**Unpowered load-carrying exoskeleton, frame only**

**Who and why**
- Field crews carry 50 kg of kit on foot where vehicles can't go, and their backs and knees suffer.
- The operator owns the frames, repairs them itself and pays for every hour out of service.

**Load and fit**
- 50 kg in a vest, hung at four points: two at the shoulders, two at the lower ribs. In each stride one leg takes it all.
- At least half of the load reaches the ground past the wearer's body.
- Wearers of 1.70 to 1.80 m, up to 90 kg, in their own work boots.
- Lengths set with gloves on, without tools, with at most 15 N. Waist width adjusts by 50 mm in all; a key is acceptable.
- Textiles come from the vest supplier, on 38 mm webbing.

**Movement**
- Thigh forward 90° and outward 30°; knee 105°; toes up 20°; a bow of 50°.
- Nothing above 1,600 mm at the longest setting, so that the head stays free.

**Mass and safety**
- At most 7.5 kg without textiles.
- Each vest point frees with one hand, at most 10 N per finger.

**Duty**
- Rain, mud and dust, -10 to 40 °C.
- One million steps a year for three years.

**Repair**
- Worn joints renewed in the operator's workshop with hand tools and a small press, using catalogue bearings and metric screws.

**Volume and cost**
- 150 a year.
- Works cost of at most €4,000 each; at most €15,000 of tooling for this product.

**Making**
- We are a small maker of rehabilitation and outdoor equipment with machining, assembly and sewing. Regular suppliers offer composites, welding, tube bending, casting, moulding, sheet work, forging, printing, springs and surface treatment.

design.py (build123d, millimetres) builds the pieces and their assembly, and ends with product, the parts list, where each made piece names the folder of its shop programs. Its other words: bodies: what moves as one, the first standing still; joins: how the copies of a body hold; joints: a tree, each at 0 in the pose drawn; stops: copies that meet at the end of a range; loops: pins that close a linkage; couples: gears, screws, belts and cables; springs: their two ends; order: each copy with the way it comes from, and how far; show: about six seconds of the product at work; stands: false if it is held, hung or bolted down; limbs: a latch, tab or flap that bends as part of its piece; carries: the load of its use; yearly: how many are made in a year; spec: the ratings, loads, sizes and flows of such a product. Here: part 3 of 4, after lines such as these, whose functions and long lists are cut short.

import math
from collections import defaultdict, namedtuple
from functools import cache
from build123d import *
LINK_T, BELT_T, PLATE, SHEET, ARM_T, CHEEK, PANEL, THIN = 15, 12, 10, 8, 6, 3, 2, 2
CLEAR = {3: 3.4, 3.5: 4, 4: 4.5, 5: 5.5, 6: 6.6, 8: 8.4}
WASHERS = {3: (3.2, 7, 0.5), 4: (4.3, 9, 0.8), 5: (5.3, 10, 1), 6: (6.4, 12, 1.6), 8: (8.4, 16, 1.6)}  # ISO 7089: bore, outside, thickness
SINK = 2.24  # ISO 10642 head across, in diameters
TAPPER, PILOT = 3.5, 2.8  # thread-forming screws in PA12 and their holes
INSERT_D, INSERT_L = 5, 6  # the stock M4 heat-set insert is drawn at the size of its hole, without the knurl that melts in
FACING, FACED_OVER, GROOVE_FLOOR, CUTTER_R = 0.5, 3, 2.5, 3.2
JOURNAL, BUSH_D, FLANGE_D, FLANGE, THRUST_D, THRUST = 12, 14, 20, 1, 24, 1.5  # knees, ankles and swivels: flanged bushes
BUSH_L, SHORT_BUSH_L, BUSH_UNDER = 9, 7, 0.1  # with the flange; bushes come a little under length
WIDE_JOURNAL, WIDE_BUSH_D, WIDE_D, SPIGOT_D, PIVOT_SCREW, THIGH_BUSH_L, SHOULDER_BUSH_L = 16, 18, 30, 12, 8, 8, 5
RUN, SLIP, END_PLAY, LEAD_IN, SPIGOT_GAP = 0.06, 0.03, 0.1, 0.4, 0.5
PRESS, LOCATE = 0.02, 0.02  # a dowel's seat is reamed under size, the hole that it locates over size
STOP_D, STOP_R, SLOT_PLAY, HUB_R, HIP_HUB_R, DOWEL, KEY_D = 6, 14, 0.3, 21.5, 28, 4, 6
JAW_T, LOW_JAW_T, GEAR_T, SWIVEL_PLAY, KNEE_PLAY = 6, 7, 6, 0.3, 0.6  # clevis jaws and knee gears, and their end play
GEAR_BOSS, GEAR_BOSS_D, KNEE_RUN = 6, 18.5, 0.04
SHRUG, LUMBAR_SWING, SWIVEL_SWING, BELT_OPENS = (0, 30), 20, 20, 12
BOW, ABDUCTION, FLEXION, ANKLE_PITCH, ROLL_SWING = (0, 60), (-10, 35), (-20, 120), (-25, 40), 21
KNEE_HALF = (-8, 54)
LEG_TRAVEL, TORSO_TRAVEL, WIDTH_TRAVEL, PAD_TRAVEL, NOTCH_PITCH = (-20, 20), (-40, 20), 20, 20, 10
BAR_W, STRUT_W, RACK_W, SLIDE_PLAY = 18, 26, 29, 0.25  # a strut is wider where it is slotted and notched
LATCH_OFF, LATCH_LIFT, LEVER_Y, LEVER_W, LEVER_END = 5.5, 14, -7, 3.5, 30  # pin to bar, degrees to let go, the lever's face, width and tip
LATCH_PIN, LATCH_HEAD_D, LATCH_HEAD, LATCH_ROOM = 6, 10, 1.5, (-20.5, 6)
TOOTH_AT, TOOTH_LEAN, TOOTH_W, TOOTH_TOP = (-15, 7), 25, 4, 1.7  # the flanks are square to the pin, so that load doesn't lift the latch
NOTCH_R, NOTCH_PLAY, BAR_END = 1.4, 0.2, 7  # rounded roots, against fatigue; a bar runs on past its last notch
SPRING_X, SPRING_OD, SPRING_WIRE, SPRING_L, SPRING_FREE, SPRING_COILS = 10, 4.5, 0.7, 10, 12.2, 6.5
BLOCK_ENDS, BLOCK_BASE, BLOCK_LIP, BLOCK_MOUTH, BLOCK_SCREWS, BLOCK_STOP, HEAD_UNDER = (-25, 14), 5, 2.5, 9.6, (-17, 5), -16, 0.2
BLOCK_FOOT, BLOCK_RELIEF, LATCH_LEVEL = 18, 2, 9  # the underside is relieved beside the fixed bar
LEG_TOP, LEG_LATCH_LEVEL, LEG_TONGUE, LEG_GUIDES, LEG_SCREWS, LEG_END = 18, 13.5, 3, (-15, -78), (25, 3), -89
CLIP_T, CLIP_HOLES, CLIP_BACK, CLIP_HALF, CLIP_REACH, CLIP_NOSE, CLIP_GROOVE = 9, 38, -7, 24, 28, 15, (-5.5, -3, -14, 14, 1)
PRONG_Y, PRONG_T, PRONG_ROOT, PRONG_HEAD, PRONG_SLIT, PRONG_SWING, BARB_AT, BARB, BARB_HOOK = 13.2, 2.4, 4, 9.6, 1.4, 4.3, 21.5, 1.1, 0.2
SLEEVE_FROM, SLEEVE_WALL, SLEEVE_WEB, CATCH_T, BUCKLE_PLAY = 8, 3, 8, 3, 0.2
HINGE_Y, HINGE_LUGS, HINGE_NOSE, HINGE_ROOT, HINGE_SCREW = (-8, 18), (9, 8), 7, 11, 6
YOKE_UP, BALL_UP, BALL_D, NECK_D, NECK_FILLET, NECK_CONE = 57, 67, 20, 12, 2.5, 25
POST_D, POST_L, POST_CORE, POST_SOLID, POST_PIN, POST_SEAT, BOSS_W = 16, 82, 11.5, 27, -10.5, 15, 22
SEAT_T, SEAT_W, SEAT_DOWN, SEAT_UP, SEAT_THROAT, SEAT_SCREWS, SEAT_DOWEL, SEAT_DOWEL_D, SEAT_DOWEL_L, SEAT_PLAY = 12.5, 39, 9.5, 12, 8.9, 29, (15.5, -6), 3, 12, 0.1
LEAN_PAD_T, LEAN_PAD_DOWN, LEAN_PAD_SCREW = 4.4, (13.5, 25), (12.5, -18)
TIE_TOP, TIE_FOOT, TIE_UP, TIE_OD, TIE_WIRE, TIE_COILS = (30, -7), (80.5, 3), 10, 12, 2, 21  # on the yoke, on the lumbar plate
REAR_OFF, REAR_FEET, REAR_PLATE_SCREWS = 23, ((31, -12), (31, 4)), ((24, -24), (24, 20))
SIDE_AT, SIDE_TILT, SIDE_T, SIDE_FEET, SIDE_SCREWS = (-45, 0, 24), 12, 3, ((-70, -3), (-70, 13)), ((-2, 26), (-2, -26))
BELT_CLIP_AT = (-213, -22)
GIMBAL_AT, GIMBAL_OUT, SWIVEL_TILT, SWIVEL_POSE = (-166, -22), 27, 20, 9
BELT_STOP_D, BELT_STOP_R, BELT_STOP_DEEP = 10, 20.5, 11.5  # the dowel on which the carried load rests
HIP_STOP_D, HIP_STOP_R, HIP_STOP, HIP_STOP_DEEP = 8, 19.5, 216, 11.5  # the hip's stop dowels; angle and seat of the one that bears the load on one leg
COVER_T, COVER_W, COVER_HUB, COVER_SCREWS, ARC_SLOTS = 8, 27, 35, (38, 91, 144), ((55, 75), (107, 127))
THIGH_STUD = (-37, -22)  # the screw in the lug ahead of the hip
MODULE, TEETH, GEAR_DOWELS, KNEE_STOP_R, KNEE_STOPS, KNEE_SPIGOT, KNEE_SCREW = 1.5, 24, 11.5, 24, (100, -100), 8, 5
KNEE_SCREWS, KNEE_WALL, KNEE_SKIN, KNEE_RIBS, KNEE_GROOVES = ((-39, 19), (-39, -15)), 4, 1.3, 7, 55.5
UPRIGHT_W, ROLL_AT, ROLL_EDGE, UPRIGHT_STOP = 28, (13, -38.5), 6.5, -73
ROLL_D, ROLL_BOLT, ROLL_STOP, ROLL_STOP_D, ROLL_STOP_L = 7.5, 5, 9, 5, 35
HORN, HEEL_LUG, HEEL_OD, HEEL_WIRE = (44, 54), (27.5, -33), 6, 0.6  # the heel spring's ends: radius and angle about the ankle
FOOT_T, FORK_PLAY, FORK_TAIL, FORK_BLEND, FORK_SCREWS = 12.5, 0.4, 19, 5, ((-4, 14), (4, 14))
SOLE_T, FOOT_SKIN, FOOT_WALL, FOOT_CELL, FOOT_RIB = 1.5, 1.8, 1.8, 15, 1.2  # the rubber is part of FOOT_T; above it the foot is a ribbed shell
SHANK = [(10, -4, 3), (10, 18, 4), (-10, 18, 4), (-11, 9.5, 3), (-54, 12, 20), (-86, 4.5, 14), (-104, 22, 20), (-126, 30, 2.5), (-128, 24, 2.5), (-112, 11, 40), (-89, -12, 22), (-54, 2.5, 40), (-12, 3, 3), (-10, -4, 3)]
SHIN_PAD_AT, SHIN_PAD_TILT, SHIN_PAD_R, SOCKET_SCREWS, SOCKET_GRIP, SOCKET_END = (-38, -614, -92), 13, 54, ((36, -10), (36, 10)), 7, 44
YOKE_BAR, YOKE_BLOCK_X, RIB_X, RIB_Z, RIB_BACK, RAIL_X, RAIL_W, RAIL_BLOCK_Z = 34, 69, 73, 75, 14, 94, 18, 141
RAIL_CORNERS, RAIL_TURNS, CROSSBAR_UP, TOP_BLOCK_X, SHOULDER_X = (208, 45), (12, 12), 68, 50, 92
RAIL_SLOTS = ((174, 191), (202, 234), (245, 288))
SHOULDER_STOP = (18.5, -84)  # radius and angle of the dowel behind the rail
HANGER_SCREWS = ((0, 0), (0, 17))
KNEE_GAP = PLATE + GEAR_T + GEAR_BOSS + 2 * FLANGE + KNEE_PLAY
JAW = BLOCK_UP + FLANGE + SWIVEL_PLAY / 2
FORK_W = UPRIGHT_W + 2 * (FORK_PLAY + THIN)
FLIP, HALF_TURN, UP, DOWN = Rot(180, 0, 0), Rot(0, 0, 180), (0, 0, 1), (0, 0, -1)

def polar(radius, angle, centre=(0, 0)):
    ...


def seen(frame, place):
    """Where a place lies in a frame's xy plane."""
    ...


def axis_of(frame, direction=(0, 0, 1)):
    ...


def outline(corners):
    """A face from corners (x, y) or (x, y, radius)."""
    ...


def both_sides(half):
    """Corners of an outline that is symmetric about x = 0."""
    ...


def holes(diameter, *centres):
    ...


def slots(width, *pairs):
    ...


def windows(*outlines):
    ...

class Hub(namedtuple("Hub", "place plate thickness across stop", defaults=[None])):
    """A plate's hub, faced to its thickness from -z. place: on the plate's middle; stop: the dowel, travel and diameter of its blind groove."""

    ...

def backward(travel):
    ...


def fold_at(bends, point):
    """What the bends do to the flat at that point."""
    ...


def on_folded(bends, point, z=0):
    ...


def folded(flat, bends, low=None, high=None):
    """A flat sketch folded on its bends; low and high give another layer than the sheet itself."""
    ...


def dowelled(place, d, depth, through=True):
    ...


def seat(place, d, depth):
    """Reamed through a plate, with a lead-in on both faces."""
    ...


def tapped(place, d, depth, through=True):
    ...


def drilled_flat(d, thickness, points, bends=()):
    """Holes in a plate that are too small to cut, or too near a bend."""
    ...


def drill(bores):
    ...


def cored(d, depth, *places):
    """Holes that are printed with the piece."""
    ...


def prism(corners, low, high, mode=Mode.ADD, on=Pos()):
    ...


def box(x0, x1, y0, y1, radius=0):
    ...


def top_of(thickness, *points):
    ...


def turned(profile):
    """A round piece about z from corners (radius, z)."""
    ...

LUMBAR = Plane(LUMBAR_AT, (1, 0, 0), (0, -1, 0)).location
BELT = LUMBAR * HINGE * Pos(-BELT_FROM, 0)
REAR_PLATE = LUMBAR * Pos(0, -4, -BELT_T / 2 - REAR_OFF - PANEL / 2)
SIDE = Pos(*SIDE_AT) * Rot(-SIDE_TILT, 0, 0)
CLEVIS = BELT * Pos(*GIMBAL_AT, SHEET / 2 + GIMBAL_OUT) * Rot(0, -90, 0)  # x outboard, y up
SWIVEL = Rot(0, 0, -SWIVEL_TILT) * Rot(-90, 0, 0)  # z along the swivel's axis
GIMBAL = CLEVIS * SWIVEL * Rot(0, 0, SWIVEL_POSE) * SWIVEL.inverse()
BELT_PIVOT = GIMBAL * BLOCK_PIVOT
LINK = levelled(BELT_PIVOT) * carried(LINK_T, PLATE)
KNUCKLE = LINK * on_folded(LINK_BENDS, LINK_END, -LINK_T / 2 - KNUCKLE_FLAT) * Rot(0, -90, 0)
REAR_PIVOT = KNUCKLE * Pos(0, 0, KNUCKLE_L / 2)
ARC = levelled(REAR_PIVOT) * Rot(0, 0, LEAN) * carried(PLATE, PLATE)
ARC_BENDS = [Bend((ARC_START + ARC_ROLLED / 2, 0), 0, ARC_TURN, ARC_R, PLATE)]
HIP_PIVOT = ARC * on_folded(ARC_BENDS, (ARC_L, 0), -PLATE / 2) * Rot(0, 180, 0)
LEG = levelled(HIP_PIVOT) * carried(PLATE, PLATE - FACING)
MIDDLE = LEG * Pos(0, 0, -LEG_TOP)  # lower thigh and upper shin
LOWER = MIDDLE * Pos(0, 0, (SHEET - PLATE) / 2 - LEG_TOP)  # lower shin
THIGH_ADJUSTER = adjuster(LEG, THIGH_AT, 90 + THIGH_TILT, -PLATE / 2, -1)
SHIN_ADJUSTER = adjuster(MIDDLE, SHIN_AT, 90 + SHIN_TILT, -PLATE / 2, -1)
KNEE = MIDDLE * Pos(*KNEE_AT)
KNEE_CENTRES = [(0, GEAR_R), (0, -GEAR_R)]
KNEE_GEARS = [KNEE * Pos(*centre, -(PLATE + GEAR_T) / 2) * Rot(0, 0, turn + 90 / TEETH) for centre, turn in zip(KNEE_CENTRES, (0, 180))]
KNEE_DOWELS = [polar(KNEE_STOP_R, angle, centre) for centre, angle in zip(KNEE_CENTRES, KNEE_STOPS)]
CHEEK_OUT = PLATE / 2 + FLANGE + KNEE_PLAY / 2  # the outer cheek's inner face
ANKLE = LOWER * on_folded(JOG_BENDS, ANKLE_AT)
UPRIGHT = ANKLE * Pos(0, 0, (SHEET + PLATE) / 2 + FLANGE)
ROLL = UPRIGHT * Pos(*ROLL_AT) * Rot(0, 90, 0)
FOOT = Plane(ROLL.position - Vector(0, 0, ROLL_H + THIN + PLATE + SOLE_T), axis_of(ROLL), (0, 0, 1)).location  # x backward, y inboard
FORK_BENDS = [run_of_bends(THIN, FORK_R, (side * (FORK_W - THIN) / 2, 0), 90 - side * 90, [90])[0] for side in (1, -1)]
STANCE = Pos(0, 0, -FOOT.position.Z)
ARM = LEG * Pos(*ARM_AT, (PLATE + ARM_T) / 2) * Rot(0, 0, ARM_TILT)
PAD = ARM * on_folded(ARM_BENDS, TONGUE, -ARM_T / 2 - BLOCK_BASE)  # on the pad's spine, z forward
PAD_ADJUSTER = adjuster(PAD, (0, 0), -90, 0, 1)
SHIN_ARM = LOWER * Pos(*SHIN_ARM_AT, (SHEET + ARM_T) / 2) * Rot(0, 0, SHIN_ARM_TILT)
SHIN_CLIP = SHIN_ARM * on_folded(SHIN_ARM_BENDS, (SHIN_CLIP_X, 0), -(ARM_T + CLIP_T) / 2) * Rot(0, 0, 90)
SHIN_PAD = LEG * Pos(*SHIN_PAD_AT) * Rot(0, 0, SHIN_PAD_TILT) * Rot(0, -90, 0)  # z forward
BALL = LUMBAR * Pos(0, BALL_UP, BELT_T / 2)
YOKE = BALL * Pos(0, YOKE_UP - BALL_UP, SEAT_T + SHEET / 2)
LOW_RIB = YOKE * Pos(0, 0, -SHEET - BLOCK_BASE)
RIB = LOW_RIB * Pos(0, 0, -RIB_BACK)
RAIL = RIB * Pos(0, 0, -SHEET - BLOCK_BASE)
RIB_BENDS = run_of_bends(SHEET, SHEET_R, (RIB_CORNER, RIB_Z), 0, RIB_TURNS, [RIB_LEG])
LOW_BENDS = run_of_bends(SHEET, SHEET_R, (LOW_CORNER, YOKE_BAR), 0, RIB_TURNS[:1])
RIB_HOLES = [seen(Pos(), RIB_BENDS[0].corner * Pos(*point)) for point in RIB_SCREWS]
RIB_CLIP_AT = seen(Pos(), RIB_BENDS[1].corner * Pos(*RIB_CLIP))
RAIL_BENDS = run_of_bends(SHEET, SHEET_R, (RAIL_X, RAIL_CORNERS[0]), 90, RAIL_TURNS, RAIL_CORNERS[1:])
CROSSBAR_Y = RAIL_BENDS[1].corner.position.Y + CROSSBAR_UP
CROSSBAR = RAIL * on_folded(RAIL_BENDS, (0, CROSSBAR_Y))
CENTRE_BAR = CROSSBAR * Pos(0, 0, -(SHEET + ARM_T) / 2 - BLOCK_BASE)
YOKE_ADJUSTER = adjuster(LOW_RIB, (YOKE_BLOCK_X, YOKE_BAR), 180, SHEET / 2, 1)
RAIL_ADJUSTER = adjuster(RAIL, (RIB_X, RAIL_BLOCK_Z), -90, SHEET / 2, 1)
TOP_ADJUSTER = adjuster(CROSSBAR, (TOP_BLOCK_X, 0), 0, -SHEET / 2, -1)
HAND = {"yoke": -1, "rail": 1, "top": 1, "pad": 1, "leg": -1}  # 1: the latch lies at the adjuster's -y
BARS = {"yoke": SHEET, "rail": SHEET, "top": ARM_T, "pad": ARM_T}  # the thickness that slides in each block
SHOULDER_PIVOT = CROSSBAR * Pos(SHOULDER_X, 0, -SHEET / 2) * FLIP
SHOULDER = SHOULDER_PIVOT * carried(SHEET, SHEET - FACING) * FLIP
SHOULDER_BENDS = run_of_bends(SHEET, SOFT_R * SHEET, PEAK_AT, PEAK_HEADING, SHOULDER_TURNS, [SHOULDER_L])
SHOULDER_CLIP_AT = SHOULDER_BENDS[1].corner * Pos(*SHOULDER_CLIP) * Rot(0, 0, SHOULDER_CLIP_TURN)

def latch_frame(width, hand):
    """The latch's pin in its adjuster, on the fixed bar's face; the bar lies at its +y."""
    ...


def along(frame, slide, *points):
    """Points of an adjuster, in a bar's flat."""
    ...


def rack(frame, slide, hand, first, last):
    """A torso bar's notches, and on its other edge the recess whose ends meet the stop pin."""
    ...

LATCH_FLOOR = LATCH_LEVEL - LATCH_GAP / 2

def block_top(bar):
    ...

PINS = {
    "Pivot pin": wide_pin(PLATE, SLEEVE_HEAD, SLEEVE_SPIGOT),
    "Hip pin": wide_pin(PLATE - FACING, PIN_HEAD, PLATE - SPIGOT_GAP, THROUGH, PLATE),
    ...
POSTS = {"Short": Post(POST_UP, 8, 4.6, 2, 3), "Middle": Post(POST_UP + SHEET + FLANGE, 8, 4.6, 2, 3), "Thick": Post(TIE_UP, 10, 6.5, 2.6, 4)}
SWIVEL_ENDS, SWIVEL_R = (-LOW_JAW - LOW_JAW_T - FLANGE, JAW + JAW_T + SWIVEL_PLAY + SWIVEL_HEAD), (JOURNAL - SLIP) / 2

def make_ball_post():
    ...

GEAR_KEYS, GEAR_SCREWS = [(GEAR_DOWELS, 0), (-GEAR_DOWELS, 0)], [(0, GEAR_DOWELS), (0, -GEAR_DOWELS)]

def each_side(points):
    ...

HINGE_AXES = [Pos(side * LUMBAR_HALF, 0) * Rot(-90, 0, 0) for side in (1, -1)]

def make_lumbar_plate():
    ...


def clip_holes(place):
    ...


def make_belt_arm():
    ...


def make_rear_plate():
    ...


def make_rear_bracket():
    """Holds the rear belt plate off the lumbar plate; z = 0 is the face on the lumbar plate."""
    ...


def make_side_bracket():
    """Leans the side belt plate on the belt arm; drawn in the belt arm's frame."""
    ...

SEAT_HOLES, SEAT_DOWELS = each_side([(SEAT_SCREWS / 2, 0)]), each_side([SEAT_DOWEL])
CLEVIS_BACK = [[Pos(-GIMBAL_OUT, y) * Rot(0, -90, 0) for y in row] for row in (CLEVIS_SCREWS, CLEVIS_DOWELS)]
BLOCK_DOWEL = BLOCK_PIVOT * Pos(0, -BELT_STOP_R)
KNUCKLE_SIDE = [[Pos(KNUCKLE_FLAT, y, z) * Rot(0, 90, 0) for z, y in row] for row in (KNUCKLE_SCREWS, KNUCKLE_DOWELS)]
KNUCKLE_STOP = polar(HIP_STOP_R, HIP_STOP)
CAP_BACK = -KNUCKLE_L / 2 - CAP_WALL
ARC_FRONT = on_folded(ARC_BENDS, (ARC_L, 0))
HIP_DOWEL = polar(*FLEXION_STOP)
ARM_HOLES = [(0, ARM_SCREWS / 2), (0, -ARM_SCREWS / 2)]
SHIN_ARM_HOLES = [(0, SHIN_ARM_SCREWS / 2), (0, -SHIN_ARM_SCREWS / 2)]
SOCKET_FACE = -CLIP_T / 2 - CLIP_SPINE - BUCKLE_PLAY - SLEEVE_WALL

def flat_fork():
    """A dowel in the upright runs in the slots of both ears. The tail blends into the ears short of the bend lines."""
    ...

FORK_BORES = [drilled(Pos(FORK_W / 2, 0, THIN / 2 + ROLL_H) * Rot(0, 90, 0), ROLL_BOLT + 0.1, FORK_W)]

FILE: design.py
@cache
def make_fork():
    with BuildPart() as part:
        add(folded(flat_fork(), FORK_BENDS))
        drill(FORK_BORES)
    return part.part


def dome(at, length, width, height, turn):
    """A low swelling on the foot's top."""
    rims = [Pos(*at, FOOT_T - 3 + height * math.sin(math.radians(a))) * Rot(0, 0, turn) * Wire.make_ellipse(length / 2 * math.cos(math.radians(a)), width / 2 * math.cos(math.radians(a))) for a in (0, 25, 50, 78)]
    return Solid.make_loft(rims)


def flat_sole():
    with BuildSketch() as flat:
        add(outline([(19, -11, 6), (20, 54, 26), (-19, 84, 26), (-58, 64, 22), (-54, 16, 14), (-84, 8, 7), (-100, 35, 14), (-143, 42, 22), (-170, 25, 14), (-150, -8, 40), (-82, -39, 40), (-27, -11, 30)]))
        slots(13, ((-143, 14), (-106, -5)))
        slots(9, ((-73, -13), (-58, -7)))
    return flat.sketch


@cache
def make_sole():
    """Soling rubber, glued under the foot as a cobbler does"""
    with BuildPart() as part:
        extrude(flat_sole(), SOLE_T / 2, both=True)
    return part.part


def flat_shank():
    with BuildSketch() as flat:
        add(outline(SHANK))
    return flat.sketch


SHANK_BORES = [tapped(place, 4, PLATE) for place in top_of(PLATE, *FORK_SCREWS)]


@cache
def make_shank():
    with BuildPart() as part:
        extrude(flat_shank(), PLATE / 2, both=True)
        drill(SHANK_BORES)
    return part.part


def round_shank(gap):
    return Face(outline(SHANK).outer_wire().offset_2d(gap))


def foot_cells(domes):
    """The hollows between the foot's ribs; one rib runs round the shank."""
    pitch = FOOT_CELL + FOOT_RIB
    with BuildSketch() as plan:
        add(flat_sole())
        offset(amount=-FOOT_WALL)
        windows(box(-FORK_W / 2 - 2, FORK_W / 2 + 2, -20, FORK_TAIL + 2))
        add(round_shank(FOOT_RIB), mode=Mode.SUBTRACT)
        windows(*[box(k * pitch, k * pitch + FOOT_RIB, -50, 90) for k in range(-11, 1)], *[box(-180, 30, k * pitch - FOOT_RIB, k * pitch) for k in range(-1, 6)])
    with BuildPart() as cells:
        extrude([face for face in plan.faces() if face.area > 0.15 * FOOT_CELL ** 2], 2 * FOOT_T, UP)
        roof = Solid.make_box(400, 400, 3 * FOOT_T, Plane((-200, -200, FOOT_T))).cut(*domes)
        add(Pos(0, 0, -FOOT_SKIN) * roof, mode=Mode.SUBTRACT)
    return cells.part

@cache
def make_foot():
    """Lies under the boot: a heel pad, and a slotted loop along the outer edge for the strap."""
    domes = [dome((-20, 48), 58, 52, 8, 10), dome((-126, 26), 50, 18, 6, -4)]
    with BuildPart() as part:
        with BuildSketch(Plane.XY.offset(SOLE_T)):
            add(flat_sole())
        extrude(amount=FOOT_T - SOLE_T)
        fillet(part.edges().group_by(Axis.Z)[-1], 3)
        add(domes)
        add(foot_cells(domes), mode=Mode.SUBTRACT)
        extrude(round_shank(BUCKLE_PLAY), SOLE_T + PLATE, UP, mode=Mode.SUBTRACT)
        prism(box(-FORK_W / 2, FORK_W / 2, -20, FORK_TAIL + 0.5, 3), SOLE_T + PLATE, 2 * FOOT_T, Mode.SUBTRACT)
    return part.part


# ---------------------------------------------------------------- torso frame
def block_threads(frame, *slides):
    return [tapped(frame.inverse() * slide * Pos(x, 0), 4, SHEET) for slide in slides for x in BLOCK_SCREWS]


def flat_yoke():
    low, high, end, boss = YOKE_BAR - BAR_W / 2, YOKE_BAR + BAR_W / 2, YOKE_BLOCK_X - TOOTH_AT[0] + WIDTH_TRAVEL + BAR_END, BALL_UP - YOKE_UP + SEAT_UP
    with BuildSketch() as half:
        add(outline([(0, -14), (36, -12, 6), (34.5, low, 11), (end, low, 2), (end, high, 2), (35, high, 25), (10, boss, 12), (0, boss)]))
        windows([(21, -2, 3), (28.5, 0, 3), (28, 16, 3), (21, 14, 3)])
        rack(YOKE, YOKE_ADJUSTER, HAND["yoke"], -WIDTH_TRAVEL, 0)
        mirror(about=Plane.YZ)
    return half.sketch


YOKE_BORES = [*(tapped(p, POSTS["Thick"].screw, SHEET) for p in top_of(SHEET, *each_side([TIE_TOP]))), *(tapped(p, 5, SHEET) for p in top_of(SHEET, *along(YOKE, BALL, *SEAT_HOLES))),
              *(tapped(p, 3, SHEET) for p in top_of(SHEET, *along(YOKE, BALL, *each_side([LEAN_PAD_SCREW])))),
              *drilled_flat(3.4, SHEET, each_side([(YOKE_BLOCK_X + k * NOTCH_PITCH, YOKE_BAR) for k in range(-1, 4)]))]


@cache
def make_yoke():
    with BuildPart() as part:
        extrude(flat_yoke(), SHEET / 2, both=True)
        drill(YOKE_BORES)
    return part.part


RIB_JOINTS = [seen(LOW_RIB * LOW_BENDS[0].swing(), RIB * on_folded(RIB_BENDS, point)) for point in RIB_HOLES]


def flat_lower_rib():
    x, top = RIB_JOINTS[0]
    with BuildSketch() as flat:
        add(outline([(36, YOKE_BAR - 3, 3), (50, YOKE_BAR - 3, 4), (57, YOKE_BAR - 10, 4), (x + 8, YOKE_BAR - 10, 12), (x + 8, top + 7, 6), (x - 10, top + 7, 6), (x - 10, YOKE_BAR + 10, 8), (36, YOKE_BAR + 10, 3)]))
        slots(8, ((x - 33, YOKE_BAR), (x - 21, YOKE_BAR)))
        holes(6, (x - 2, YOKE_BAR + 1), (x - 1, YOKE_BAR + 14), (x - 1, YOKE_BAR + 27))
        holes(6, (43, YOKE_BAR + 3), (53, YOKE_BAR + 3))
        holes(CLEAR[6], *RIB_JOINTS)
    return flat.sketch


LOWER_RIB_BORES = block_threads(LOW_RIB, YOKE_ADJUSTER)


@cache
def make_lower_rib():
    with BuildPart() as part:
        add(folded(flat_lower_rib(), LOW_BENDS))
        drill(LOWER_RIB_BORES)
    return part.part


def flat_upper_rib():
    first, second = (bend.at[0] for bend in RIB_BENDS)
    left, right, top, (x, y), joint = RIB_X - BAR_W / 2, RIB_X + BAR_W / 2, RAIL_BLOCK_Z - TOOTH_AT[0] + TORSO_TRAVEL[1] + BAR_END, RIB_CLIP_AT, RIB_HOLES[0][0]
    with BuildSketch() as flat:
        add(outline([(left, top, 2), (left, RIB_Z - 10, 12), (x - 14, RIB_Z - 10, 6), (x - 6, y - 25, 3), (x + 6, y - 25, 4), (x + 6, y + 25, 4), (x - 6, y + 25, 3), (second + 10, RIB_Z + 18, 30),
                     (joint - 7, RIB_Z + 21, 6), (joint - 16, RIB_Z + 10, 8), (right, RIB_Z + 10, 4), (right, top, 2)]))
        slots(7, ((89, RIB_Z), (101, RIB_Z)), ((first + 22, RIB_Z), (first + 40, RIB_Z)))
        slots(6, ((RIB_X, RIB_Z + 18), (RIB_X, RIB_Z + 30)))
        holes(8, (RIB_X + 1, RIB_Z + 1))
        windows(box(joint + 8, x - 22, RIB_Z - 6, RIB_Z + 14.5, 4), [(x - 18, y - 6, 3), (x - 10, y - 6), (x - 5, y - 14, 2), (x + 1, y - 14, 2), (x + 1, y + 14, 3), (x - 18, y + 17, 3)])
        rack(RIB, RAIL_ADJUSTER, HAND["rail"], *backward(TORSO_TRAVEL))
    return flat.sketch


UPPER_RIB_BORES = [*(tapped(on_folded(RIB_BENDS, point, SHEET / 2), 6, SHEET) for point in RIB_HOLES), *(tapped(on_folded(RIB_BENDS, point, SHEET / 2), 4, SHEET) for point in clip_holes(Pos(*RIB_CLIP_AT))),
                   *drilled_flat(3.4, SHEET, [(RIB_X, RAIL_BLOCK_Z + k * NOTCH_PITCH) for k in range(-1, 3)])]


@cache
def make_upper_rib():
    with BuildPart() as part:
        add(folded(flat_upper_rib(), RIB_BENDS))
        drill(UPPER_RIB_BORES)
    return part.part


def flat_rail():
    left, right, y = RAIL_X - RAIL_W / 2, RAIL_X + RAIL_W / 2, CROSSBAR_Y
    with BuildSketch() as flat:
        add(outline([(RIB_X - 9, 106, 3), (RIB_X + 11, 106, 3), (RIB_X + 11, 122, 1), (right, 122, 3), (right, y + 14, 8), (left - 5, y + 14, 15), (left - 16, y + 10, 15), (11, y + 9, 3), (11, y - 9, 3),
                     (left, y - 11, 10), (left, 181, 8), (RIB_X - 9, 177, 3)]))
        slots(12, ((RAIL_X - 2, 132), (RAIL_X - 3, 158)))
        slots(6, *[((RAIL_X, low), (RAIL_X, high)) for low, high in RAIL_SLOTS])
        slots(11, ((43, y), (45, y)), ((19.5, y), (23, y)), ((66, y), (71, y)))
        slots(13, ((RIB_X + 1, 116), (RIB_X + 1, 123)))
        holes(9, (RIB_X + 1, 169), (RIB_X + 1, 147))
    return flat.sketch


SHOULDER_DOWEL = polar(*SHOULDER_STOP)
RAIL_BORES = [seat(RAIL.inverse() * SHOULDER_PIVOT, SPIGOT_D, SHEET), dowelled(on_folded(RAIL_BENDS, polar(*SHOULDER_STOP, (SHOULDER_X, CROSSBAR_Y)), SHEET / 2), STOP_D, SHEET),
              *block_threads(RAIL, RAIL_ADJUSTER, TOP_ADJUSTER)]


@cache
def make_rail():
    with BuildPart() as part:
        add(folded(flat_rail(), RAIL_BENDS))
        drill(RAIL_BORES)
    return part.part


def flat_centre_bar():
    end = TOP_BLOCK_X + WIDTH_TRAVEL
    with BuildSketch() as half:
        add(outline([(0, -BAR_W / 2), (end, -BAR_W / 2, 2), (end, BAR_W / 2, 2), (14, BAR_W / 2, 5), (6, 24, 4), (0, 24)]))
        holes(6.5, *[(x, 0) for x in range(10, end - 3, NOTCH_PITCH)])
        rack(CENTRE_BAR, TOP_ADJUSTER, HAND["top"], 0, WIDTH_TRAVEL)
        mirror(about=Plane.YZ)
        holes(CLEAR[4], *HANGER_SCREWS)
    return half.sketch


@cache
def make_centre_bar():
    with BuildPart() as part:
        extrude(flat_centre_bar(), ARM_T / 2, both=True)
    return part.part


@cache
def make_hanger():
    """The loop behind the neck by which the frame is lifted and hung up; z = 0 lies on the centre bar."""
    with BuildPart() as part:
        with BuildSketch():
            add(outline(both_sides([(7, -7, 4), (9, 4, 4), (21, 8, 4), (19, 23, 6), (11, 29, 6)])))
            for side in (1, -1):
                slots(5, ((side * 14, 14), (side * 12, 20)))
        extrude(amount=-9)
        chamfer(part.edges().group_by(Axis.Z)[0], 1)
        cored(7, 7, *[Pos(side * 5.5, y) for side in (1, -1) for y in (9.5, 23.5)])  # hollow toward the bar
        cored(PILOT, 10, *[Pos(*point) for point in HANGER_SCREWS])
    return part.part


def flat_shoulder_arm():
    peak, tip = SHOULDER_BENDS[0].corner, SHOULDER_BENDS[1].corner
    start = SHOULDER_BENDS[0].start
    side = lambda frame, *points: along(Pos(), frame, *points)
    with BuildSketch() as flat:
        add(outline([(-6, 12), (6, -13), (22, -4, 10), *side(start, (-16, -16, 6), (-2, -11, 3)), *side(tip, (-8, -17.2, 20), (32, -20.5, 10), (56, 0, 6), (15, 27, 6), (3, 17.8, 4)), *side(start, (-4, 11, 8))]))
        Circle(WIDE_D / 2)
        add(Rot(0, 0, SHOULDER_STOP[1] - sum(SHRUG) / 2) * outline([(0, -10), (SHOULDER_STOP[0] + 6, -11.5, 7), (SHOULDER_STOP[0] + 6, 11.5, 7), (0, 10)]))
        for a, b, wa, wb in ((26.5, 54, 5.5, 7.5), (58, 85, 8.5, 11), (89, 115.5, 11.5, 13)):
            windows(side(peak, (a, -wa, wa / 2), (b, -wb, wb / 2), (b, wb, wb / 2), (a, wa, wa / 2)))
        windows(side(tip, (16.5, -15, 3), (29, -16, 3), (36.5, -0.5, 3), (16.5, 12, 3)))
    return flat.sketch


SHOULDER_HUB = Hub(FLIP, SHEET, SHEET - FACING, WIDE_D + FACED_OVER, (seen(FLIP, Pos(*SHOULDER_DOWEL)), backward(SHRUG)))
SHOULDER_BORES = [SHOULDER_HUB.seat(WIDE_BUSH_D), *(tapped(on_folded(SHOULDER_BENDS, point, SHEET / 2), 4, SHEET) for point in clip_holes(SHOULDER_CLIP_AT)),
                  *drilled_flat(10, SHEET, [(28, 6)]), *drilled_flat(4.5, SHEET, along(Pos(), SHOULDER_BENDS[1].corner, (40, -7)), SHOULDER_BENDS)]


@cache
def make_shoulder_arm():
    with BuildPart() as part:
        add(folded(flat_shoulder_arm(), SHOULDER_BENDS))
        SHOULDER_HUB.mill()
        drill(SHOULDER_BORES)
    return part.part


# ---------------------------------------------------------------- bought parts
def key_socket(across, top, depth):
    add(Solid.extrude(Face(Wire.make_polygon([(*polar(across / math.sqrt(3), 60 * k), top - depth) for k in range(6)])), (0, 0, depth + 1)), mode=Mode.SUBTRACT)


def shank(d, length):
    return [(0, -length), (0.39 * d, -length), (d / 2, 0.11 * d - length)]


@cache
def make_button_screw(d, length):
    head, high, key = {3: (5.7, 1.65, 2), 4: (7.6, 2.2, 2.5), 5: (9.5, 2.75, 3), 6: (10.5, 3.3, 4), 8: (14, 4.4, 5)}[d]
    with BuildPart() as part:
        add(turned([*shank(d, length), (d / 2, 0), (head / 2, 0), (head / 2, 0.15 * high), (0.42 * head, 0.6 * high), (0.6 * key + 0.1, high), (0, high)]))
        key_socket(key, high, 0.6 * high)
    return part.part


@cache
def make_sunk_screw(d, length):
    with BuildPart() as part:
        add(turned([*shank(d, length), (d / 2, (1 - SINK) * d / 2), (SINK * d / 2, 0), (0, 0)]))
        key_socket({3: 2, 4: 2.5, 8: 5}[d], 0, 0.37 * d)
    return part.part


@cache
def make_tapping_screw(length):
    with BuildPart() as part:
        add(turned([(0, -length), (0.35, -length), (TAPPER / 2, 2.8 - length), (TAPPER / 2, 0), (3.3, 0), (3.3, 1.7), (2.25, 2.9), (0, 2.9)]))
        with Locations((0, 0, 2.9)):
            Box(3.6, 0.8, 3, mode=Mode.SUBTRACT)
            Box(0.8, 3.6, 3, mode=Mode.SUBTRACT)
    return part.part


@cache
def make_locknut(d):
    across, body, high = {4: (7, 3.2, 5), 5: (8, 4.7, 6.2)}[d]
    with BuildPart() as part:
        with BuildSketch():
            RegularPolygon(across / 2, 6, major_radius=False)
        extrude(amount=body)
        Cylinder(0.46 * across, high, align=(Align.CENTER, Align.CENTER, Align.MIN))
        Cylinder(d / 2, 3 * high, mode=Mode.SUBTRACT)
    return part.part


@cache
def make_dowel(d, length):
    return turned([(0, 0), (0.4 * d, 0), (d / 2, 0.1 * d), (d / 2, length - 0.1 * d), (0.4 * d, length), (0, length)])


@cache
def make_washer(d):
    bore, outside, thickness = WASHERS[d]
    return turned(box(bore / 2, outside / 2, 0, thickness))


@cache
def make_bush(journal, seat_d, length, flange=0):
    """Moulded over size for its seat; z = 0 is the flange's thrust face."""
    top, outside = length - BUSH_UNDER, (seat_d + PRESS) / 2
    foot = [(FLANGE_D / 2, 0), (FLANGE_D / 2, flange)] if flange else []
    return turned([(journal / 2, 0), *foot, (outside, flange), (outside, top - 0.8), (outside - LEAD_IN, top), (journal / 2, top)])


@cache
def make_thrust_washer(journal, outside):
    return turned(box((journal + SLOT_PLAY) / 2, outside / 2, 0, THRUST))


@cache
def make_insert():
    return turned(box(2, INSERT_D / 2, -INSERT_L, 0))


@cache
def make_pull_spring(span, outside, wire, hook, coils, post):
    """An extension spring between two posts that lie along y at z = 0 and z = span."""
    mean, pitch = (outside - wire) / 2, (span - 2 * hook) / coils
    middle = mean - 0.45 * wire - POSTS[post].neck / 2
    eye = Wire([Edge.make_line((mean, 0, hook + wire), (mean, 0, middle)), Edge.make_three_point_arc((mean, 0, middle), (0, 0, middle - mean), (-mean, 0, middle)), Edge.make_line((-mean, 0, middle), (-mean, 0, hook + wire))])
    ridges = [(outside / 2 - (0 if k % 2 else 0.45 * wire), hook + k * pitch / 2) for k in range(2 * coils + 1)]
    with BuildPart() as part:
        add(turned([(mean - wire / 2, hook), *ridges, (mean - wire / 2, span - hook)]))
        loop = Solid.sweep(Face(Wire.make_polygon([(*polar(0.44 * wire, 60 * k, (mean, 0)), hook + wire) for k in range(6)])), eye)
        add([loop, Pos(0, 0, span) * FLIP * loop])
    return part.part


# ---------------------------------------------------------------- where every copy sits, what carries it, and how it goes in
PLACES, BODIES, JOINS, JOINTS, STOPS, LOOPS, COUPLES, SPRINGS, LIMBS, GROUPS, STEPS = defaultdict(list), defaultdict(list), [], [], [], [], [], [], [], [], [[]]
Lock = namedtuple("Lock", "stop latch")


class Side:
    """Frames are given for the left side; on the right they are mirrored."""

    def __init__(self, name, sign):
        self.name, self.sign = name, sign

    def __call__(self, word):
        return f"{self.name} {word}"

    def way(self, frame, direction=UP):
        x, y, z = axis_of(frame, direction)
        return [self.sign * x, y, z]

    def point(self, frame):
        x, y, z = (STANCE * frame).position
        return [self.sign * x, y, z]

    def put(self, piece, frames, body, way=UP, travel=40, turn=Pos()):
        """One step of the assembly; turn: how the right side's copy is turned to become the mirror image."""
        frames, names = frames if isinstance(frames, list) else [frames], []
        for frame in frames:
            place = Plane(self.point(frame), self.way(frame, (1, 0, 0)), self.way(frame)).location
            PLACES[piece].append(place * turn if self.sign < 0 else place)
            names.append(f"{piece}-{len(PLACES[piece])}")
        BODIES[body] += names
        STEPS[-1].append({"put": names, **self.route(frames[0], way, travel)})
        return names[0] if len(names) == 1 else names

    def route(self, frame, way, travel):
        return {"path": [self.way(frame, move) for move in way]} if isinstance(way, list) else {"from": self.way(frame, way), "travel": travel}

    def plate(self, piece, frame, body, way=UP, travel=40):
        return self.put(piece, frame, body, way, travel, FLIP)

    def handed(self, piece, frame, body, way=UP, travel=40):
        return self.plate(f"{piece} {self.name}", frame, body, way, travel)

    def screws(self, size, frames, body):
        return self.put(size, frames, body, UP, float(size.rpartition("x")[2]) + 3)

    def bolts(self, d, length, frames, grip, body):
        self.screws(f"Button screw M{d}x{length}", frames, body)
        self.put(f"Locknut M{d}", [frame * Pos(0, 0, -grip) * FLIP for frame in frames], body, UP, length - grip + 2)

    def press(self, piece, frames, body, into, way=UP, travel=30):
        names = self.put(piece, frames, body, way, travel)
        JOINS.extend([name, into, "press"] for name in (names if isinstance(names, list) else [names]))
        return names

    def begin(self):
        STEPS.append([])

    def fit(self, name, frame, way=UP, travel=40):
        """What was put together since begin() goes in as one."""
        GROUPS.append({"group": self(name), "steps": STEPS.pop()})
        STEPS[-1].append({"put": ["@" + self(name)], **self.route(frame, way, travel)})

    def hinge(self, name, on, moves, frame, travel, stop, sense=1, holds_by="hand"):
        """A pivot that swings freely between two stops. By hand means by the wearer's limbs, through the straps"""
        axis = [self.sign * sense * v for v in self.way(frame)]
        JOINTS.append({"name": self(name), "type": "hinge", "on": on, "moves": moves, "at": self.point(frame), "axis": axis, "range": list(travel), **({"holds_by": holds_by} if holds_by else {})})
        STOPS.extend({"joint": self(name), "at": end, "between": list(pair)} for end, pair in zip(travel, stop if isinstance(stop, list) else [stop, stop]))

    def slide(self, name, on, moves, frame, travel, stop, latches, bar):
        JOINTS.append({"name": name, "type": "slide", "on": on, "moves": moves, "at": self.point(frame), "axis": self.way(frame, (-1, 0, 0)), "range": list(travel),
                       "after": {joint: LATCH_LIFT for joint, _ in latches}, "holds_by": [latches[0][1], bar]})
        STOPS.extend({"joint": name, "at": end, "between": [stop, bar]} for end in travel)

    def washered(self, d, length, frames, body):
        frames = frames if isinstance(frames, list) else [frames]
        self.put(f"Washer M{d}", frames, body, UP, 10)
        self.screws(f"Button screw M{d}x{length}", [frame * Pos(0, 0, WASHERS[d][2]) for frame in frames], body)

    def pin(self, piece, frame, body):
        return self.put(piece, frame, body, UP, PINS[piece].length + PINS[piece].spigot + 3)

    def pin_screw(self, piece, frame, body, length):
        """A bored pin is screwed down through its head; a tapped one is drawn home from the far side of its seat."""
        pin = PINS[piece]
        if pin.thread:
            self.washered(pin.screw, length, frame * Pos(0, 0, -math.ceil(pin.spigot)) * FLIP, body)
        else:
            self.screws(f"Sunk screw M{pin.screw}x{length}", frame * Pos(0, 0, pin.top), body)

    def wide_bearing(self, piece, bush, frame, on, moves, plate):
        """Bush, thrust washers and pin go into the plate that turns, before the pin's spigot goes into its seat."""
        self.press(bush, frame * Pos(0, 0, THRUST), moves, plate, DOWN)
        self.put("Wide thrust washer", frame * Pos(0, 0, PINS[piece].length - THRUST), on, UP, 10)
        self.pin(piece, frame, on)
        self.put("Wide thrust washer", frame, on, DOWN, 15)

    def clip(self, frame, body, piece="Clip"):
        """The clip lies on the plate's side at -z of frame; its screws go through it into the plate."""
        clip = self.put(piece, frame, body, DOWN, 20)
        self.washered(4, 16, [frame * Pos(*point, -CLIP_T / 2) * FLIP for point in clip_holes(Pos())], body)
        for k, side in enumerate((1, -1), 1):
            low, high = sorted(side * y for y in (PRONG_HEAD - 0.1, PRONG_Y + BARB + 0.1))
            root = PLACES[piece][-1] * Pos(PRONG_ROOT + 1, side * (PRONG_Y - PRONG_T / 2))
            LIMBS.append({"name": f"{clip.lower()} prong {k}", "of": clip, "box": [[PRONG_ROOT + 1, low, -CLIP_T], [CLIP_REACH + 1, high, CLIP_T]],
                          "at": list(root.position), "axis": list(axis_of(root, (0, 0, -side))), "range": [0, PRONG_SWING]})
        return clip

    def slide_block(self, name, frame, body, length=12):
        block = self.put(f"{'Slide' if BARS[name] == SHEET else 'Light'} block {'A' if HAND[name] * self.sign > 0 else 'B'}", frame, body)
        self.screws(f"Sunk screw M4x{length}", [frame * Pos(x, 0, BLOCK_BASE - HEAD_UNDER) for x in BLOCK_SCREWS], body)
        return block

    def latch(self, name, frame, width, level, hand, body, block, bar, grip, anchor=None):
        """Spring and latch go in from the side, once the bar is in. On a leg the latch turns on a dowel in the strut."""
        pin = frame * Pos(0, 0, level) * latch_frame(width, hand)
        foot = pin * Pos(SPRING_X, LEVER_Y + SPRING_L) * Rot(90, 0, 0)
        spring = self.put("Latch spring", foot, body, UP, 20)
        own = self(f"{name} latch")
        self.begin()
        latch = self.plate("Light latch" if name in BARS else "Latch", pin, own)  # a leg's latch carries the whole load, the others half at most
        JOINS.append([self.plate(grip, pin, own, (1, 0, 0), 17), latch, "glue"])
        self.fit(f"{name} latch with grip", pin, [(*polar(3.6, -90 - TOOTH_LEAN), 0), (0, -20, 0)])
        if anchor:
            self.press(f"Dowel {LATCH_PIN}x{PLATE + LEG_TOP}", frame * Pos(*seen(frame, pin), -PLATE), body, anchor, UP, 30)
        else:
            floor = frame * Pos(*seen(frame, pin), LATCH_FLOOR)
            self.pin("Latch pin", floor, body)
            self.pin_screw("Latch pin", floor, body, 10)
        self.hinge(f"{name} latch", body, own, pin, (0, LATCH_LIFT), [(latch, bar), (latch, block)], holds_by=None)
        SPRINGS.append({"copy": spring, "from": [body, self.point(foot)], "to": [own, self.point(foot * Pos(0, 0, SPRING_L))]})
        return own, latch

    def torso_latch(self, name, frame, body, block, bar, grip="Torso grip"):
        stop = self.press(f"Dowel {DOWEL}x{block_top(BARS[name]):.0f}", frame * Pos(BLOCK_STOP, HAND[name] * BAR_W / 2), body, block, UP, 18)
        return Lock(stop, self.latch(name, frame, BAR_W, LATCH_LEVEL, HAND[name], body, block, bar, grip))

    def leg_block(self, name, frame, body):
        block = self.put(f"{name} block {self.name}", frame, body)
        self.screws("Button screw M4x10", [frame * Pos(x, 0, LEG_TONGUE) for x in LEG_SCREWS], body)
        return block

    def leg_slide(self, name, frame, on, moves, strut, block, bar):
        guides = self.press("Guide pin", [frame * Pos(x, 0) for x in LEG_GUIDES], on, strut, UP, PLATE + LEG_TOP + 3)
        for x in LEG_GUIDES:
            self.pin_screw("Guide pin", frame * Pos(x, 0), on, 8)
        latch = self.latch(name, frame, RACK_W, LEG_LATCH_LEVEL, HAND["leg"], on, block, bar, "Leg grip", strut)
        self.slide(self(f"{name} length"), on, moves, frame, LEG_TRAVEL, guides[0], [latch], bar)

    def pull_spring(self, piece, *ends):
        """Hooked over two posts (body, foot, size, screw length) and kept there by washers."""
        necks = [foot * Pos(0, 0, POSTS[size].reach) for _, foot, size, _ in ends]
        way, across = necks[1].position - necks[0].position, axis_of(necks[0])
        for body, foot, size, _ in ends:
            self.put(f"{size} spring post", foot, body)
        spring = self.put(piece, Plane(necks[0].position, across.cross(way), way).location, ends[0][0], (0, 1, 0), 15)
        for neck, (body, _, size, length) in zip(necks, ends):
            self.washered(POSTS[size].screw, length, neck * Pos(0, 0, POSTS[size].neck_l / 2), body)
        SPRINGS.append({"copy": spring, "from": [ends[0][0], self.point(necks[0])], "to": [ends[1][0], self.point(necks[1])]})
        return round(way.length, 2)


def fit_lumbar_unit(s):
    plate = s.put("Lumbar plate", LUMBAR, "belt")
    s.put("Ball post", BALL * Rot(-90, 0, 0), "belt", UP)
    s.press("Dowel 4x22", LUMBAR * Pos(0, POST_PIN, LEAD_IN - BELT_T / 2), "belt", plate, DOWN)
    s.put("Rear bracket", LUMBAR * Pos(0, 0, -BELT_T / 2), "belt", DOWN)
    s.screws("Tapping screw 3.5x19", [LUMBAR * Pos(side * x, y, BELT_T / 2) for x, y in REAR_FEET for side in (1, -1)], "belt")
    s.put("Rear plate", REAR_PLATE, "belt", DOWN)
    s.screws("Tapping screw 3.5x13", [LUMBAR * Pos(side * x, y, -BELT_T / 2 - REAR_OFF - PANEL) * FLIP for x, y in REAR_PLATE_SCREWS for side in (1, -1)], "belt")
    return plate


def fit_belt_arm(s, lumbar_plate):
    body, hinge = s("belt arm"), LUMBAR * HINGE_AXES[0]
    arm = s.plate("Belt arm", BELT, body, (-1, 0, 0))
    s.washered(HINGE_SCREW, 45, hinge * Pos(0, 0, HINGE_Y[1] + HINGE_LUGS[1]), "belt")
    s.hinge("belt width", "belt", body, hinge, (0, BELT_OPENS), (arm, lumbar_plate), holds_by=[lumbar_plate, arm])
    s.begin()
    s.handed("Side bracket", BELT, body)
    s.plate("Side plate", BELT * SIDE, body)
    s.bolts(4, 12, [BELT * SIDE * Pos(*point, PANEL / 2) for point in SIDE_SCREWS], PANEL + SIDE_T, body)
    s.fit("side plate", BELT)
    s.screws("Tapping screw 3.5x19", [BELT * Pos(*point, -BELT_T / 2) * FLIP for point in SIDE_FEET], body)
    s.clip(BELT * Pos(*BELT_CLIP_AT, (ARM_T + CLIP_T) / 2) * Rot(0, 180, 0), body)


def fit_hip(s):
    belt, swivel, link, arc = s("belt arm"), s("swivel"), s("drop link"), s("hip arc")
    s.begin()
    clevis = s.plate("Clevis", CLEVIS, belt)
    s.press("Dowel 6x12", [CLEVIS * place * Pos(0, 0, -KEY_D) for place in CLEVIS_BACK[1]], belt, clevis)
    # Both bushes are pressed upward: the ram reaches the upper one through the lower seat
    s.press("Short bush", CLEVIS * SWIVEL * Pos(0, 0, JAW - FLANGE), belt, clevis, [(0, 0, -7), (30, 0, 0)])
    s.press("Bush", CLEVIS * SWIVEL * Pos(0, 0, SWIVEL_ENDS[0]), belt, clevis, DOWN)
    block = s.plate("Swivel block", GIMBAL, swivel, tuple(axis_of(GIMBAL.inverse() * CLEVIS * SWIVEL, (1, 0, 0))))
    s.put("Swivel pin", GIMBAL * SWIVEL, swivel, UP, 65)
    dowel = s.press("Dowel 10x20", GIMBAL * BLOCK_DOWEL * Pos(0, 0, -BELT_STOP_DEEP), swivel, block)
    s.fit("gimbal", BELT)
    s.screws("Button screw M6x18", [CLEVIS * place * Pos(0, 0, SHEET) for place in CLEVIS_BACK[0]], belt)
    s.hinge("hip swivel", belt, swivel, CLEVIS * SWIVEL, (-SWIVEL_SWING - SWIVEL_POSE, SWIVEL_SWING - SWIVEL_POSE), (block, clevis))

    s.begin()
    plate = s.handed("Drop link", LINK, link)
    s.wide_bearing("Pivot pin", "Hip bush", BELT_PIVOT, swivel, link, plate)
    s.begin()
    knuckle = s.put(f"Hip knuckle {s.name}", KNUCKLE, link)
    s.press("Dowel 6x18", [KNUCKLE * place * Pos(0, 0, PLATE - 18) for place in KNUCKLE_SIDE[1]], link, knuckle)
    hip_stop = s.press("Dowel 8x20", REAR_PIVOT * Pos(*KNUCKLE_STOP, -HIP_STOP_DEEP), link, knuckle)
    s.fit("knuckle", KNUCKLE, (-1, 0, 0))
    s.screws("Button screw M6x25", [KNUCKLE * place * Pos(0, 0, LINK_T) for place in KNUCKLE_SIDE[0]], link)
    if s.sign < 0:
        s.plate("Hip cap", KNUCKLE, link, DOWN)
        s.washered(PIVOT_SCREW, 10, KNUCKLE * Pos(0, 0, CAP_BACK) * FLIP, link)
    s.fit("drop link", BELT_PIVOT, UP, 12)
    s.pin_screw("Pivot pin", BELT_PIVOT, swivel, 35)
    # The carried load swings it onto its stop; the wearer's bow lifts it off
    s.hinge("belt pivot", swivel, link, BELT_PIVOT, BOW, (dowel, plate), -1, holds_by="load")

    s.begin()
    plate = s.handed("Hip arc", ARC, arc)
    dowel = s.press("Dowel 6x18", ARC * ARC_FRONT * Pos(*HIP_DOWEL, PLATE / 2) * FLIP, arc, plate)
    s.wide_bearing("Pivot pin", "Hip bush", REAR_PIVOT, link, arc, plate)
    s.fit("hip arc", REAR_PIVOT, UP, 12)
    s.pin_screw("Pivot pin", REAR_PIVOT, link, 35)
    # On one leg the carried load swings it onto its inward stop; the wearer's leg swings it out
    s.hinge("hip abduction", link, arc, REAR_PIVOT, ABDUCTION, (hip_stop, plate), holds_by="load")
    return dowel


def fit_hip_cover(s):
    arc = s("hip arc")
    s.handed("Hip cover", ARC, arc, (-0.8, 0, 0.6), 30)
    for x in COVER_SCREWS:
        s.screws("Sunk screw M3x8", ARC * on_folded(ARC_BENDS, (x, 0), PLATE / 2 + COVER_T), arc)

def fit_knee_half(s, k, piece, body):
    """A strut with its gear, bushes and stop pin."""
    strut = s.plate(piece, MIDDLE, body)
    stop = s.press("Dowel 6x16", KNEE * Pos(*KNEE_DOWELS[k], -PLATE / 2), body, strut)
    gear = s.put("Knee gear", KNEE_GEARS[k], body, DOWN)
    keys = s.press("Dowel 4x14", [KNEE_GEARS[k] * Pos(*point, -GEAR_T / 2) for point in GEAR_KEYS], body, strut)
    JOINS.extend([key, gear, "press"] for key in keys)
    s.screws("Sunk screw M3x16", [KNEE_GEARS[k] * Pos(*point, GEAR_T / 2 + PLATE - HEAD_UNDER) for point in GEAR_SCREWS], body)
    s.press("Knee bush", KNEE * Pos(*KNEE_CENTRES[k], PLATE / 2 + FLANGE) * FLIP, body, strut, DOWN)
    s.press("Knee bush", KNEE_GEARS[k] * Pos(0, 0, -GEAR_T / 2 - GEAR_BOSS - FLANGE), body, gear, DOWN)
    return strut, gear, stop


def fit_knee(s):
    thigh, knee, shin = s("lower thigh"), s("knee"), s("shin")
    inner = KNEE * Pos(0, 0, CHEEK_OUT - KNEE_GAP - CHEEK / 2)
    s.plate("Inner cheek", inner, knee)
    s.put("Knee pin", [KNEE * Pos(*centre, CHEEK_OUT - KNEE_GAP / 2) for centre in KNEE_CENTRES], knee)
    halves = []
    for k, (piece, body) in enumerate((("Lower thigh", thigh), ("Upper shin", shin))):
        s.begin()
        halves.append(fit_knee_half(s, k, piece, body))
        s.fit(f"{piece.lower()} with gear", KNEE)
    cheek = s.plate("Outer cheek", KNEE * Pos(0, 0, CHEEK_OUT + CHEEK / 2), knee)
    for face in (KNEE * Pos(0, 0, CHEEK_OUT + CHEEK), inner * Pos(0, 0, -CHEEK / 2) * FLIP):
        s.washered(KNEE_SCREW, 8, [face * Pos(*centre) for centre in KNEE_CENTRES], knee)
    s.handed("Knee housing", KNEE, knee, DOWN)
    s.screws("Tapping screw 3.5x13", [KNEE * Pos(*point, CHEEK_OUT + CHEEK) for point in KNEE_SCREWS], knee)
    s.hinge("knee", thigh, knee, KNEE * Pos(*KNEE_CENTRES[0]), KNEE_HALF, (halves[0][2], cheek))
    s.hinge("knee follower", knee, shin, KNEE * Pos(*KNEE_CENTRES[1]), KNEE_HALF, (halves[1][2], cheek), holds_by=None)
    COUPLES.append({"follows": s("knee follower"), "drive": s("knee"), "ratio": 1, "between": [halves[1][1], halves[0][1]]})
    return halves[0][0], halves[1][0]


def fit_lower_leg(s):
    shin, ankle, foot = s("lower shin"), s("ankle"), s("foot")
    pivot = UPRIGHT * Pos(0, 0, -PLATE / 2) * FLIP
    web = FOOT * Pos(0, 0, SOLE_T + PLATE + THIN / 2)
    strut = s.handed("Lower shin", LOWER, shin)
    s.press("Short bush", pivot, shin, strut, DOWN)
    s.put("Thrust washer", pivot * Pos(0, 0, PINS["Ankle pin"].length - THRUST), ankle, UP, 10)
    s.pin("Ankle pin", pivot, ankle)
    s.begin()
    plate = s.put(f"Foot {s.name}", FOOT, foot)
    JOINS.append([s.plate("Shank", FOOT * Pos(0, 0, SOLE_T + PLATE / 2), foot, DOWN), plate, "glue"])
    JOINS.append([s.plate("Sole", FOOT * Pos(0, 0, SOLE_T / 2), foot, DOWN), plate, "glue"])
    fork = s.put("Fork", web, foot, turn=HALF_TURN)
    s.screws("Button screw M4x10", [web * Pos(*point, THIN / 2) for point in FORK_SCREWS], foot)
    s.begin()
    upright = s.plate("Upright", UPRIGHT, ankle)
    dowel = s.press("Dowel 6x18", UPRIGHT * Pos(*polar(STOP_R, UPRIGHT_STOP), PLATE / 2) * FLIP, ankle, upright)
    s.put("Roll sleeve", ROLL, foot)
    s.fit("upright", UPRIGHT, (0, 1, 0))
    s.bolts(ROLL_BOLT, 40, [ROLL * Pos(0, 0, -FORK_W / 2) * FLIP], FORK_W, foot)
    roll_stop = s.press(f"Dowel {ROLL_STOP_D}x{ROLL_STOP_L}", ROLL * Pos(0, ROLL_STOP, -ROLL_STOP_L / 2), ankle, upright, UP, 38)
    s.fit("foot", UPRIGHT, UP, 30)
    s.pin_screw("Ankle pin", pivot, ankle, 8)
    s.hinge("ankle", shin, ankle, UPRIGHT, ANKLE_PITCH, (dowel, strut))
    lean = math.degrees(math.asin(axis_of(UPRIGHT).Z))
    s.hinge("ankle roll", ankle, foot, ROLL, (-ROLL_SWING - lean, ROLL_SWING - lean), (roll_stop, fork))
    span = s.pull_spring("Heel spring", (shin, ANKLE * Pos(*polar(*HORN), -SHEET / 2) * FLIP, "Short", 16), (ankle, UPRIGHT * Pos(*polar(*HEEL_LUG), -PLATE / 2) * FLIP, "Middle", 25))
    return strut, span


def fit_shin_pad(s):
    shin = s("lower shin")
    s.begin()
    s.handed("Shin arm", SHIN_ARM, shin)
    clip = s.clip(SHIN_CLIP, shin, "Shin clip")
    s.fit("shin arm", SHIN_ARM, (-1, 0, 0))
    s.screws("Button screw M4x14", [SHIN_ARM * Pos(*point, ARM_T / 2) for point in SHIN_ARM_HOLES], shin)
    s.begin()
    s.handed("Shin pad", SHIN_PAD, shin)
    JOINS.append([s.put("Shin socket", SHIN_CLIP, shin), clip, "snap"])
    s.screws("Tapping screw 3.5x16", [SHIN_CLIP * Pos(*point, SOCKET_FACE + SOCKET_GRIP) for point in SOCKET_SCREWS], shin)
    s.fit("shin pad", SHIN_CLIP, (1, 0, 0), 36)


def fit_thigh_pad(s):
    thigh, pad = s("thigh"), s("thigh pad")
    arm = s.handed("Thigh arm", ARM, thigh)
    s.begin()
    shell = s.put("Thigh pad", PAD, pad, turn=HALF_TURN)
    s.press("Insert", [PAD * Pos(0, -x) for x in BLOCK_SCREWS], pad, shell)  # pressed in hot
    block = s.slide_block("pad", PAD_ADJUSTER, pad, 10)
    s.fit("thigh pad", PAD_ADJUSTER, (1, 0, 0), 45)
    stop, latch = s.torso_latch("pad", PAD_ADJUSTER, pad, block, arm, "Leg grip")
    s.slide(s("pad height"), thigh, pad, PAD_ADJUSTER, (-PAD_TRAVEL, 0), stop, [latch], arm)


def fit_leg(s, hip_dowel):
    thigh = s("thigh")
    s.begin()
    lower_thigh, upper_shin = fit_knee(s)
    block = s.leg_block("Shin", SHIN_ADJUSTER, s("shin"))
    s.begin()
    lower_shin, span = fit_lower_leg(s)
    s.fit("lower leg", LOWER, DOWN)
    s.leg_slide("shin", SHIN_ADJUSTER, s("shin"), s("lower shin"), upper_shin, block, lower_shin)
    fit_shin_pad(s)
    s.begin()
    strut = s.handed("Upper thigh", LEG, thigh)
    s.wide_bearing("Hip pin", "Thigh bush", HIP_PIVOT, s("hip arc"), thigh, strut)
    s.washered(5, 8, LEG * Pos(*THIGH_STUD, PLATE / 2), thigh)
    block = s.leg_block("Thigh", THIGH_ADJUSTER, thigh)
    s.fit("upper thigh", LEG)
    s.leg_slide("thigh", THIGH_ADJUSTER, thigh, s("lower thigh"), strut, block, lower_thigh)
    s.begin()
    fit_thigh_pad(s)
    s.fit("thigh arm", ARM, [(0, 0, 5), (-40, 0, 0)])
    s.screws("Button screw M5x14", [ARM * Pos(*point, ARM_T / 2) for point in ARM_HOLES], thigh)
    s.fit("leg", LEG, UP, 12)
    s.pin_screw("Hip pin", HIP_PIVOT, s("hip arc"), 16)
    s.hinge("hip flexion", s("hip arc"), thigh, HIP_PIVOT, FLEXION, (hip_dowel, strut), -1)
    JOINTS[-1]["after"] = {s("hip abduction"): 30}  # past 100 degrees the knees go apart, so that the thigh pad passes the belt
    return span


def fit_torso(sides):
    """Each side slides out on the yoke and on the centre bar; both rails slide on the ribs together."""
    middle = sides[0]
    middle.begin()
    rear = middle.put("Ball seat", BALL, "back")
    dowels = middle.press(f"Dowel {SEAT_DOWEL_D}x{SEAT_DOWEL_L}", [BALL * Pos(*point, -SEAT_DOWEL_L / 2) for point in SEAT_DOWELS], "back", rear)
    middle.fit("seat half", BALL, DOWN, 12)
    front = middle.put("Ball seat", BALL * Rot(0, 180, 0), "back", DOWN)
    JOINS.extend([dowel, front, "press"] for dowel in dowels)
    middle.begin()
    yoke = middle.put("Yoke", YOKE, "back")
    pad = BALL * Pos(0, 0, SEAT_T - LEAN_PAD_T / 2) * Rot(0, 180, 0)
    middle.put("Lean pad", pad, "back")
    middle.screws("Sunk screw M3x10", [pad * Pos(*point, LEAN_PAD_T / 2 - HEAD_UNDER) for point in each_side([LEAN_PAD_SCREW])], "back")
    ribs, clips, yoke_locks = [], [], []
    for s in sides:
        body = s("ribs")
        s.begin()
        s.handed("Lower rib", LOW_RIB, body)
        block = s.slide_block("yoke", YOKE_ADJUSTER, body)
        ribs.append(s.handed("Upper rib", RIB, body, tuple(axis_of(RIB_BENDS[0].swing(), DOWN)), 15))
        s.screws("Button screw M6x16", [RIB * on_folded(RIB_BENDS, point, 1.5 * SHEET) for point in RIB_HOLES], body)
        clips.append(s.clip(RIB * on_folded(RIB_BENDS, RIB_CLIP_AT, -(SHEET + CLIP_T) / 2), body))
        s.fit("ribs", YOKE, (1, 0, 0), 60)
        yoke_locks.append(s.torso_latch("yoke", YOKE_ADJUSTER, body, block, yoke))

    middle.begin()
    bar = middle.put("Centre bar", CENTRE_BAR, "crossbar")
    middle.put("Hanger", CENTRE_BAR * Pos(0, 0, -ARM_T / 2), "crossbar", DOWN)
    middle.screws("Tapping screw 3.5x13", [CENTRE_BAR * Pos(*point, ARM_T / 2) for point in HANGER_SCREWS], "crossbar")
    blocks, top_locks = [], []
    for s in sides:
        body, shoulder = s("rail"), s("shoulder")
        s.begin()
        rail = s.handed("Rail", RAIL, body)
        blocks.append(s.slide_block("rail", RAIL_ADJUSTER, body))
        block = s.slide_block("top", TOP_ADJUSTER, body)
        dowel = s.press("Dowel 6x14", CROSSBAR * Pos(*polar(*SHOULDER_STOP, (SHOULDER_X, 0)), SHEET / 2) * FLIP, body, rail)
        s.begin()
        arm = s.handed("Shoulder arm", SHOULDER, shoulder)
        s.wide_bearing("Short pivot pin", "Shoulder bush", SHOULDER_PIVOT, body, shoulder, arm)
        clips.append(s.clip(SHOULDER * fold_at(SHOULDER_BENDS, seen(Pos(), SHOULDER_CLIP_AT)) * SHOULDER_CLIP_AT * Pos(0, 0, (SHEET + CLIP_T) / 2) * FLIP, shoulder))
        s.fit("shoulder arm", SHOULDER_PIVOT, [(0, 0, SHEET + 0.5), (40, -40, 0)])
        s.pin_screw("Short pivot pin", SHOULDER_PIVOT, body, 16)
        # The vest's load pulls it onto its stop; the wearer's shrug lifts it off
        s.hinge("shoulder", body, shoulder, SHOULDER, SHRUG, (dowel, arm), holds_by="load")
        s.fit("rail", RAIL, (1, 0, 0), 60)
        top_locks.append(s.torso_latch("top", TOP_ADJUSTER, body, block, bar))
    middle.fit("upper frame", RAIL, (0, 1, 0), 60)
    rail_locks = [s.torso_latch("rail", RAIL_ADJUSTER, s("rail"), block, rib) for s, block, rib in zip(sides, blocks, ribs)]
    middle.fit("torso frame", YOKE, UP, 20)
    middle.screws("Button screw M5x35", [BALL * Pos(*point, -SEAT_T) * FLIP for point in SEAT_HOLES], "back")

    swing = [-LUMBAR_SWING, LUMBAR_SWING]
    JOINTS.append({"name": "lumbar", "type": "ball", "on": "belt", "moves": "back", "at": middle.point(BALL), "axis": [0, 0, 1],
                   "range": {"tilt": swing, "lean": [0, LUMBAR_SWING], "turn": swing}, "holds_by": "hand"})
    STOPS.append({"joint": "lumbar.lean", "at": 0, "between": ["Lean pad-1", "Ball post-1"]})
    for k, s in enumerate(sides):
        s.slide(s("width"), "back", s("ribs"), YOKE_ADJUSTER, (0, WIDTH_TRAVEL), yoke_locks[k].stop, [yoke_locks[k].latch, top_locks[1].latch], yoke)
        s.slide(s("torso height"), s("ribs"), s("rail"), RAIL_ADJUSTER, TORSO_TRAVEL, rail_locks[k].stop, [rail_locks[k].latch, rail_locks[1 - k].latch], ribs[k])
        span = s.pull_spring("Centring spring", ("belt", LUMBAR * Pos(*TIE_FOOT, BELT_T / 2), "Thick", 20), ("back", YOKE * Pos(*TIE_TOP, -SHEET / 2) * FLIP, "Thick", 20))
    middle.slide("centre bar", sides[0]("rail"), "crossbar", TOP_ADJUSTER, (0, WIDTH_TRAVEL), top_locks[0].stop, [top_locks[0].latch, top_locks[1].latch, yoke_locks[1].latch], bar)
    JOINTS[-1]["after"][sides[1]("width")] = WIDTH_TRAVEL
    LOOPS.append({"type": "slot", "between": ["crossbar", sides[1]("rail")], "at": sides[1].point(CENTRE_BAR * Pos(TOP_BLOCK_X + BLOCK_STOP, 0)), "axis": sides[1].way(CENTRE_BAR), "along": [1, 0, 0]})
    return span, clips


SIDES = Side("left", 1), Side("right", -1)
LUMBAR_PLATE = fit_lumbar_unit(SIDES[0])
for side in SIDES:
    fit_belt_arm(side, LUMBAR_PLATE)
    HEEL_SPAN = fit_leg(side, fit_hip(side))
    fit_hip_cover(side)
TIE_SPAN, VEST_CLIPS = fit_torso(SIDES)


def copies(name, piece):
    return [place * piece for place in PLACES[name]]


if __name__ == "__main__":
    assembly = Compound(children=[
        *copies("Lumbar plate", make_lumbar_plate()),  # Lumbar plate
        *copies("Ball post", make_ball_post()),  # Ball post
        *copies("Rear bracket", make_rear_bracket()),  # Rear bracket
        *copies("Rear plate", make_rear_plate()),  # Rear plate
        *copies("Belt arm", make_belt_arm()),  # Belt arm
        *copies("Side bracket left", make_side_bracket()),  # Side bracket left
